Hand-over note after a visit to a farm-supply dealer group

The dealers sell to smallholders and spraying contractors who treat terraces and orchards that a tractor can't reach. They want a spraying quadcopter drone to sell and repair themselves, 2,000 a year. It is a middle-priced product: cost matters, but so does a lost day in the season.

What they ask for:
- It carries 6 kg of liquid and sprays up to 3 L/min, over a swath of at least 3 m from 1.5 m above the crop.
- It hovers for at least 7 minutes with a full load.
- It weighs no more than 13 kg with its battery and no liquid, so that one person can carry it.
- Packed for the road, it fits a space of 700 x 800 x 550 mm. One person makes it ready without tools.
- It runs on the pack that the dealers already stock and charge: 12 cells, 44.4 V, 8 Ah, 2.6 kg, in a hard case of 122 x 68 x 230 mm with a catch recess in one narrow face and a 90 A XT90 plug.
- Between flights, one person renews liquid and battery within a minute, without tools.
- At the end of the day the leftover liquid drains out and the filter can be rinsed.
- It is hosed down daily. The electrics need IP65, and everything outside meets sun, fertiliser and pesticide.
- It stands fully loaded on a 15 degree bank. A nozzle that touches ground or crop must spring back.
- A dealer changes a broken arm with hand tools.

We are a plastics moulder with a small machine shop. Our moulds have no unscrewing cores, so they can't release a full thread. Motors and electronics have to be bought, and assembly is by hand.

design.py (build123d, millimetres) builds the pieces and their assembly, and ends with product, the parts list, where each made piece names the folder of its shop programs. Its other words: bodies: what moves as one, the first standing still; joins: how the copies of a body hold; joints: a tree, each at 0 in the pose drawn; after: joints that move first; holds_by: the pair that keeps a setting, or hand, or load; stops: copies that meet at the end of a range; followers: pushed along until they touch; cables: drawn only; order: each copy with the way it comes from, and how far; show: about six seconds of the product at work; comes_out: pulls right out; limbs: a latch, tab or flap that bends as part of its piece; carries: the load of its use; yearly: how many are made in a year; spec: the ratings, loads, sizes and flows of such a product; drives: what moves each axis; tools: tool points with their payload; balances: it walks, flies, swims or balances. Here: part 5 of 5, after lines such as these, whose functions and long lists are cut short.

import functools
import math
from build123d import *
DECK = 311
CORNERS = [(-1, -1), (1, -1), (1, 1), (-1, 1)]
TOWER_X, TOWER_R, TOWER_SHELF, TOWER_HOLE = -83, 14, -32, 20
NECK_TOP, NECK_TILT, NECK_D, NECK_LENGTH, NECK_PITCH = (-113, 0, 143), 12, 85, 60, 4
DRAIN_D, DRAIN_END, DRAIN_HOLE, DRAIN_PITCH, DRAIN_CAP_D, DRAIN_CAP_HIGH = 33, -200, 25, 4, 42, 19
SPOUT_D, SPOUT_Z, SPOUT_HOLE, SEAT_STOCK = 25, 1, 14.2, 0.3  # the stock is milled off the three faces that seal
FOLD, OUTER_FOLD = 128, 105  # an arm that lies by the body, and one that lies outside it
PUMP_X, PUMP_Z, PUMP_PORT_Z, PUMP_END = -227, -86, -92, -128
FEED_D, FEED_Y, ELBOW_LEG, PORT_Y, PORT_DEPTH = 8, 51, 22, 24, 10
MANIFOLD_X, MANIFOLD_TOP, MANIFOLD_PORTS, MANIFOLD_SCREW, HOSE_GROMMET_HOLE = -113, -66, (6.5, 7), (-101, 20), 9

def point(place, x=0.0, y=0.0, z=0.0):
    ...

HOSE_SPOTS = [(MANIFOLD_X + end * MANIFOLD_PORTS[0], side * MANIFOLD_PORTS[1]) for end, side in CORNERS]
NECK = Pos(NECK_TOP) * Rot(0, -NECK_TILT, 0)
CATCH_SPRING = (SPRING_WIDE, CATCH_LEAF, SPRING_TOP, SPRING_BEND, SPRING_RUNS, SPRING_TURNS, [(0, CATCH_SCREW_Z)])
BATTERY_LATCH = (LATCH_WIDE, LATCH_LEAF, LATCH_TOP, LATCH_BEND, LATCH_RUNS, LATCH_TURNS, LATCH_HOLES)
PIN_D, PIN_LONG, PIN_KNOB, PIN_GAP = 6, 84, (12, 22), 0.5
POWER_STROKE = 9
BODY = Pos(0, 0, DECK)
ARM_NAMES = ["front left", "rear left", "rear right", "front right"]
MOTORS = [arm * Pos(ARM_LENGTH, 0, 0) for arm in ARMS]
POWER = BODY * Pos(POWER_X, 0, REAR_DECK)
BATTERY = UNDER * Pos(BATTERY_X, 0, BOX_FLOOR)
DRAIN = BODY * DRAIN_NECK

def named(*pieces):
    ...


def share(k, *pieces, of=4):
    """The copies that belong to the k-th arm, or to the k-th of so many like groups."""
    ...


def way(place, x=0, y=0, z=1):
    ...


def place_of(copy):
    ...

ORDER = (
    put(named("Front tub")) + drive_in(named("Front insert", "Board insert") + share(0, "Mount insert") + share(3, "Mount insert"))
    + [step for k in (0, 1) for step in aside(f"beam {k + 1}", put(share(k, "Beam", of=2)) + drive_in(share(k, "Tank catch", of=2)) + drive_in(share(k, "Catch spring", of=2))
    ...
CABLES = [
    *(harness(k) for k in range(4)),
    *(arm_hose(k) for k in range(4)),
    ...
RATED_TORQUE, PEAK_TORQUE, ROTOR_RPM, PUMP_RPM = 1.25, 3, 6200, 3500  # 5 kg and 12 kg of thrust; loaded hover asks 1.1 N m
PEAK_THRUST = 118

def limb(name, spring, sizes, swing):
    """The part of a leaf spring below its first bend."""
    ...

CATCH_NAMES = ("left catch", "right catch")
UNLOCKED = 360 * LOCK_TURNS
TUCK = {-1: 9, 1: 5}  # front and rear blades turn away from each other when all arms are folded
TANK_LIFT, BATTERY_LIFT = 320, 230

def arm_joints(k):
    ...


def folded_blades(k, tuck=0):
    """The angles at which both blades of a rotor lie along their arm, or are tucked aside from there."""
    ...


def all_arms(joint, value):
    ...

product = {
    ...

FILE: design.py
    "joints": [
        *(joint for k in range(4) for joint in arm_joints(k)),
        {"name": "pump", "type": "hinge", "on": "frame", "moves": "pump rotor", "at": [PUMP_END - 5, 0, DECK + PUMP_Z], "axis": [1, 0, 0]},
        {"name": "tank", "type": "slide", "on": "frame", "moves": "tank", "at": [0, 0, DECK], "axis": [0, 0, 1], "range": [0, TANK_LIFT], "comes_out": True},
        *({"name": cap, "type": "screw", "on": "tank", "moves": cap, "at": point(neck), "axis": way(neck), "pitch": pitch, "range": [0, 1800], "comes_out": True}
          for cap, neck, pitch in (("filler cap", BODY * NECK, NECK_PITCH), ("drain cap", DRAIN, DRAIN_PITCH))),
        {"name": "strainer", "type": "hinge", "on": "drain cap", "moves": "strainer", "at": point(DRAIN), "axis": way(DRAIN), "holds_by": named("Drain seal", "Strainer")},  # so the dip hose isn't twisted
        {"name": "battery", "type": "slide", "on": "frame", "moves": "battery", "at": point(BATTERY), "axis": [0, 0, 1], "range": [0, BATTERY_LIFT], "after": {"battery plug": POWER_STROKE, "battery pin": PIN_LONG - 3},
         "holds_by": "hand", "comes_out": True},  # only while it is lifted: let go, it falls back to its stop, where the latch holds it down
        {"name": "battery plug", "type": "slide", "on": "frame", "moves": "battery plug", "at": point(POWER), "axis": [0, 0, 1], "range": [0, POWER_STROKE], "comes_out": True},
        {"name": "battery pin", "type": "slide", "on": "frame", "moves": "battery pin", "at": point(place_of("Battery pin-1")), "axis": [0, -1, 0], "range": [0, PIN_LONG - 3],
         "holds_by": ["Battery pin-1", "Pin bracket-1"], "comes_out": True},
    ],
    "stops": [
        *({"joint": f"{name} fold", "at": at, "between": share(k, "Outer hinge", "Inner hinge")} for k, name in enumerate(ARM_NAMES) for at in (0, FOLD)),
        *({"joint": f"{name} lock", "at": 0, "between": share(k, "Lock sleeve", "Thrust washer")} for k, name in enumerate(ARM_NAMES)),
        {"joint": "tank", "at": 0, "between": ["Tank-1", "Tank pad-1"]}, {"joint": "battery", "at": 0, "between": ["Battery-1", "Battery box-1"]},
        {"joint": "battery plug", "at": 0, "between": ["Battery plug-1", "Power socket-1"]},
        {"joint": "battery pin", "at": 0, "between": ["Battery pin-1", "Pin bracket-1"]},
    ],
    "limbs": [*(limb(name, spring, CATCH_SPRING, 6) for name, spring in zip(CATCH_NAMES, named("Catch spring"))), limb("battery latch", "Battery latch-1", BATTERY_LATCH, 7)],
    "followers": [{"joint": name, "between": [name, held], "toward": -1} for name, held in (*((catch, "Tank-1") for catch in CATCH_NAMES), ("battery latch", "Battery-1"))],
    "drives": [
        *({"joint": f"{name} rotor", "by": share(k, "Stator", "Bell"), "rated": RATED_TORQUE, "peak": PEAK_TORQUE, "speed": 6 * ROTOR_RPM, "brake": False} for k, name in enumerate(ARM_NAMES)),
        {"joint": "pump", "by": ["Pump-1", "Pump rotor-1"], "rated": 0.09, "peak": 0.14, "speed": 6 * PUMP_RPM, "brake": False},
    ],
    "tools": [{"on": "Tank-1", "at": [0, 0, DECK], "payload_kg": 6}],
    "balances": True,  # it flies
    "cables": CABLES,
    "order": ORDER,
    "show": [
        {"move": {**all_arms("rotor", 2160), "pump": 2160}, "light": True, "seconds": 3, "steady": True},
        {"move": {**{joint: angle for k, (end, side) in enumerate(CORNERS) for joint, angle in folded_blades(k, side * TUCK[end]).items()}, **all_arms("lock", UNLOCKED)}, "seconds": 1},
        {"move": {"front left fold": FOLD, "front right fold": FOLD}, "seconds": 1},
        {"move": {"rear left fold": OUTER_FOLD, "rear right fold": OUTER_FOLD}, "seconds": 1},
    ],
    "carries": [{"on": ["Tank-1"], "newtons": 60}],
    # Beams and arm roots are bedded in a non-setting sealant, which isn't drawn
    "spec": {"loads": [{"on": "Motor base-1", "newtons": PEAK_THRUST, "way": [0, 0, 1], "at": point(MOTORS[0])}], "grams": 11600, "size": [None, None, 475], "volts": 44.4, "ip": 65, "flows": [
        {"of": "water", "bar": 0.5, "in": [TOWER_X, 0, DECK + SPOUT_Z + 14], "out": [PUMP_X, -PORT_Y + PORT_DEPTH + 2, DECK + PUMP_PORT_Z], "bore": 4},
        {"of": "water", "bar": 3.5, "in": [PUMP_X, PORT_Y - PORT_DEPTH - 2, DECK + PUMP_PORT_Z], "out": [*HOSE_SPOTS[2], DECK + MANIFOLD_TOP - 4], "bore": 4}]},
}
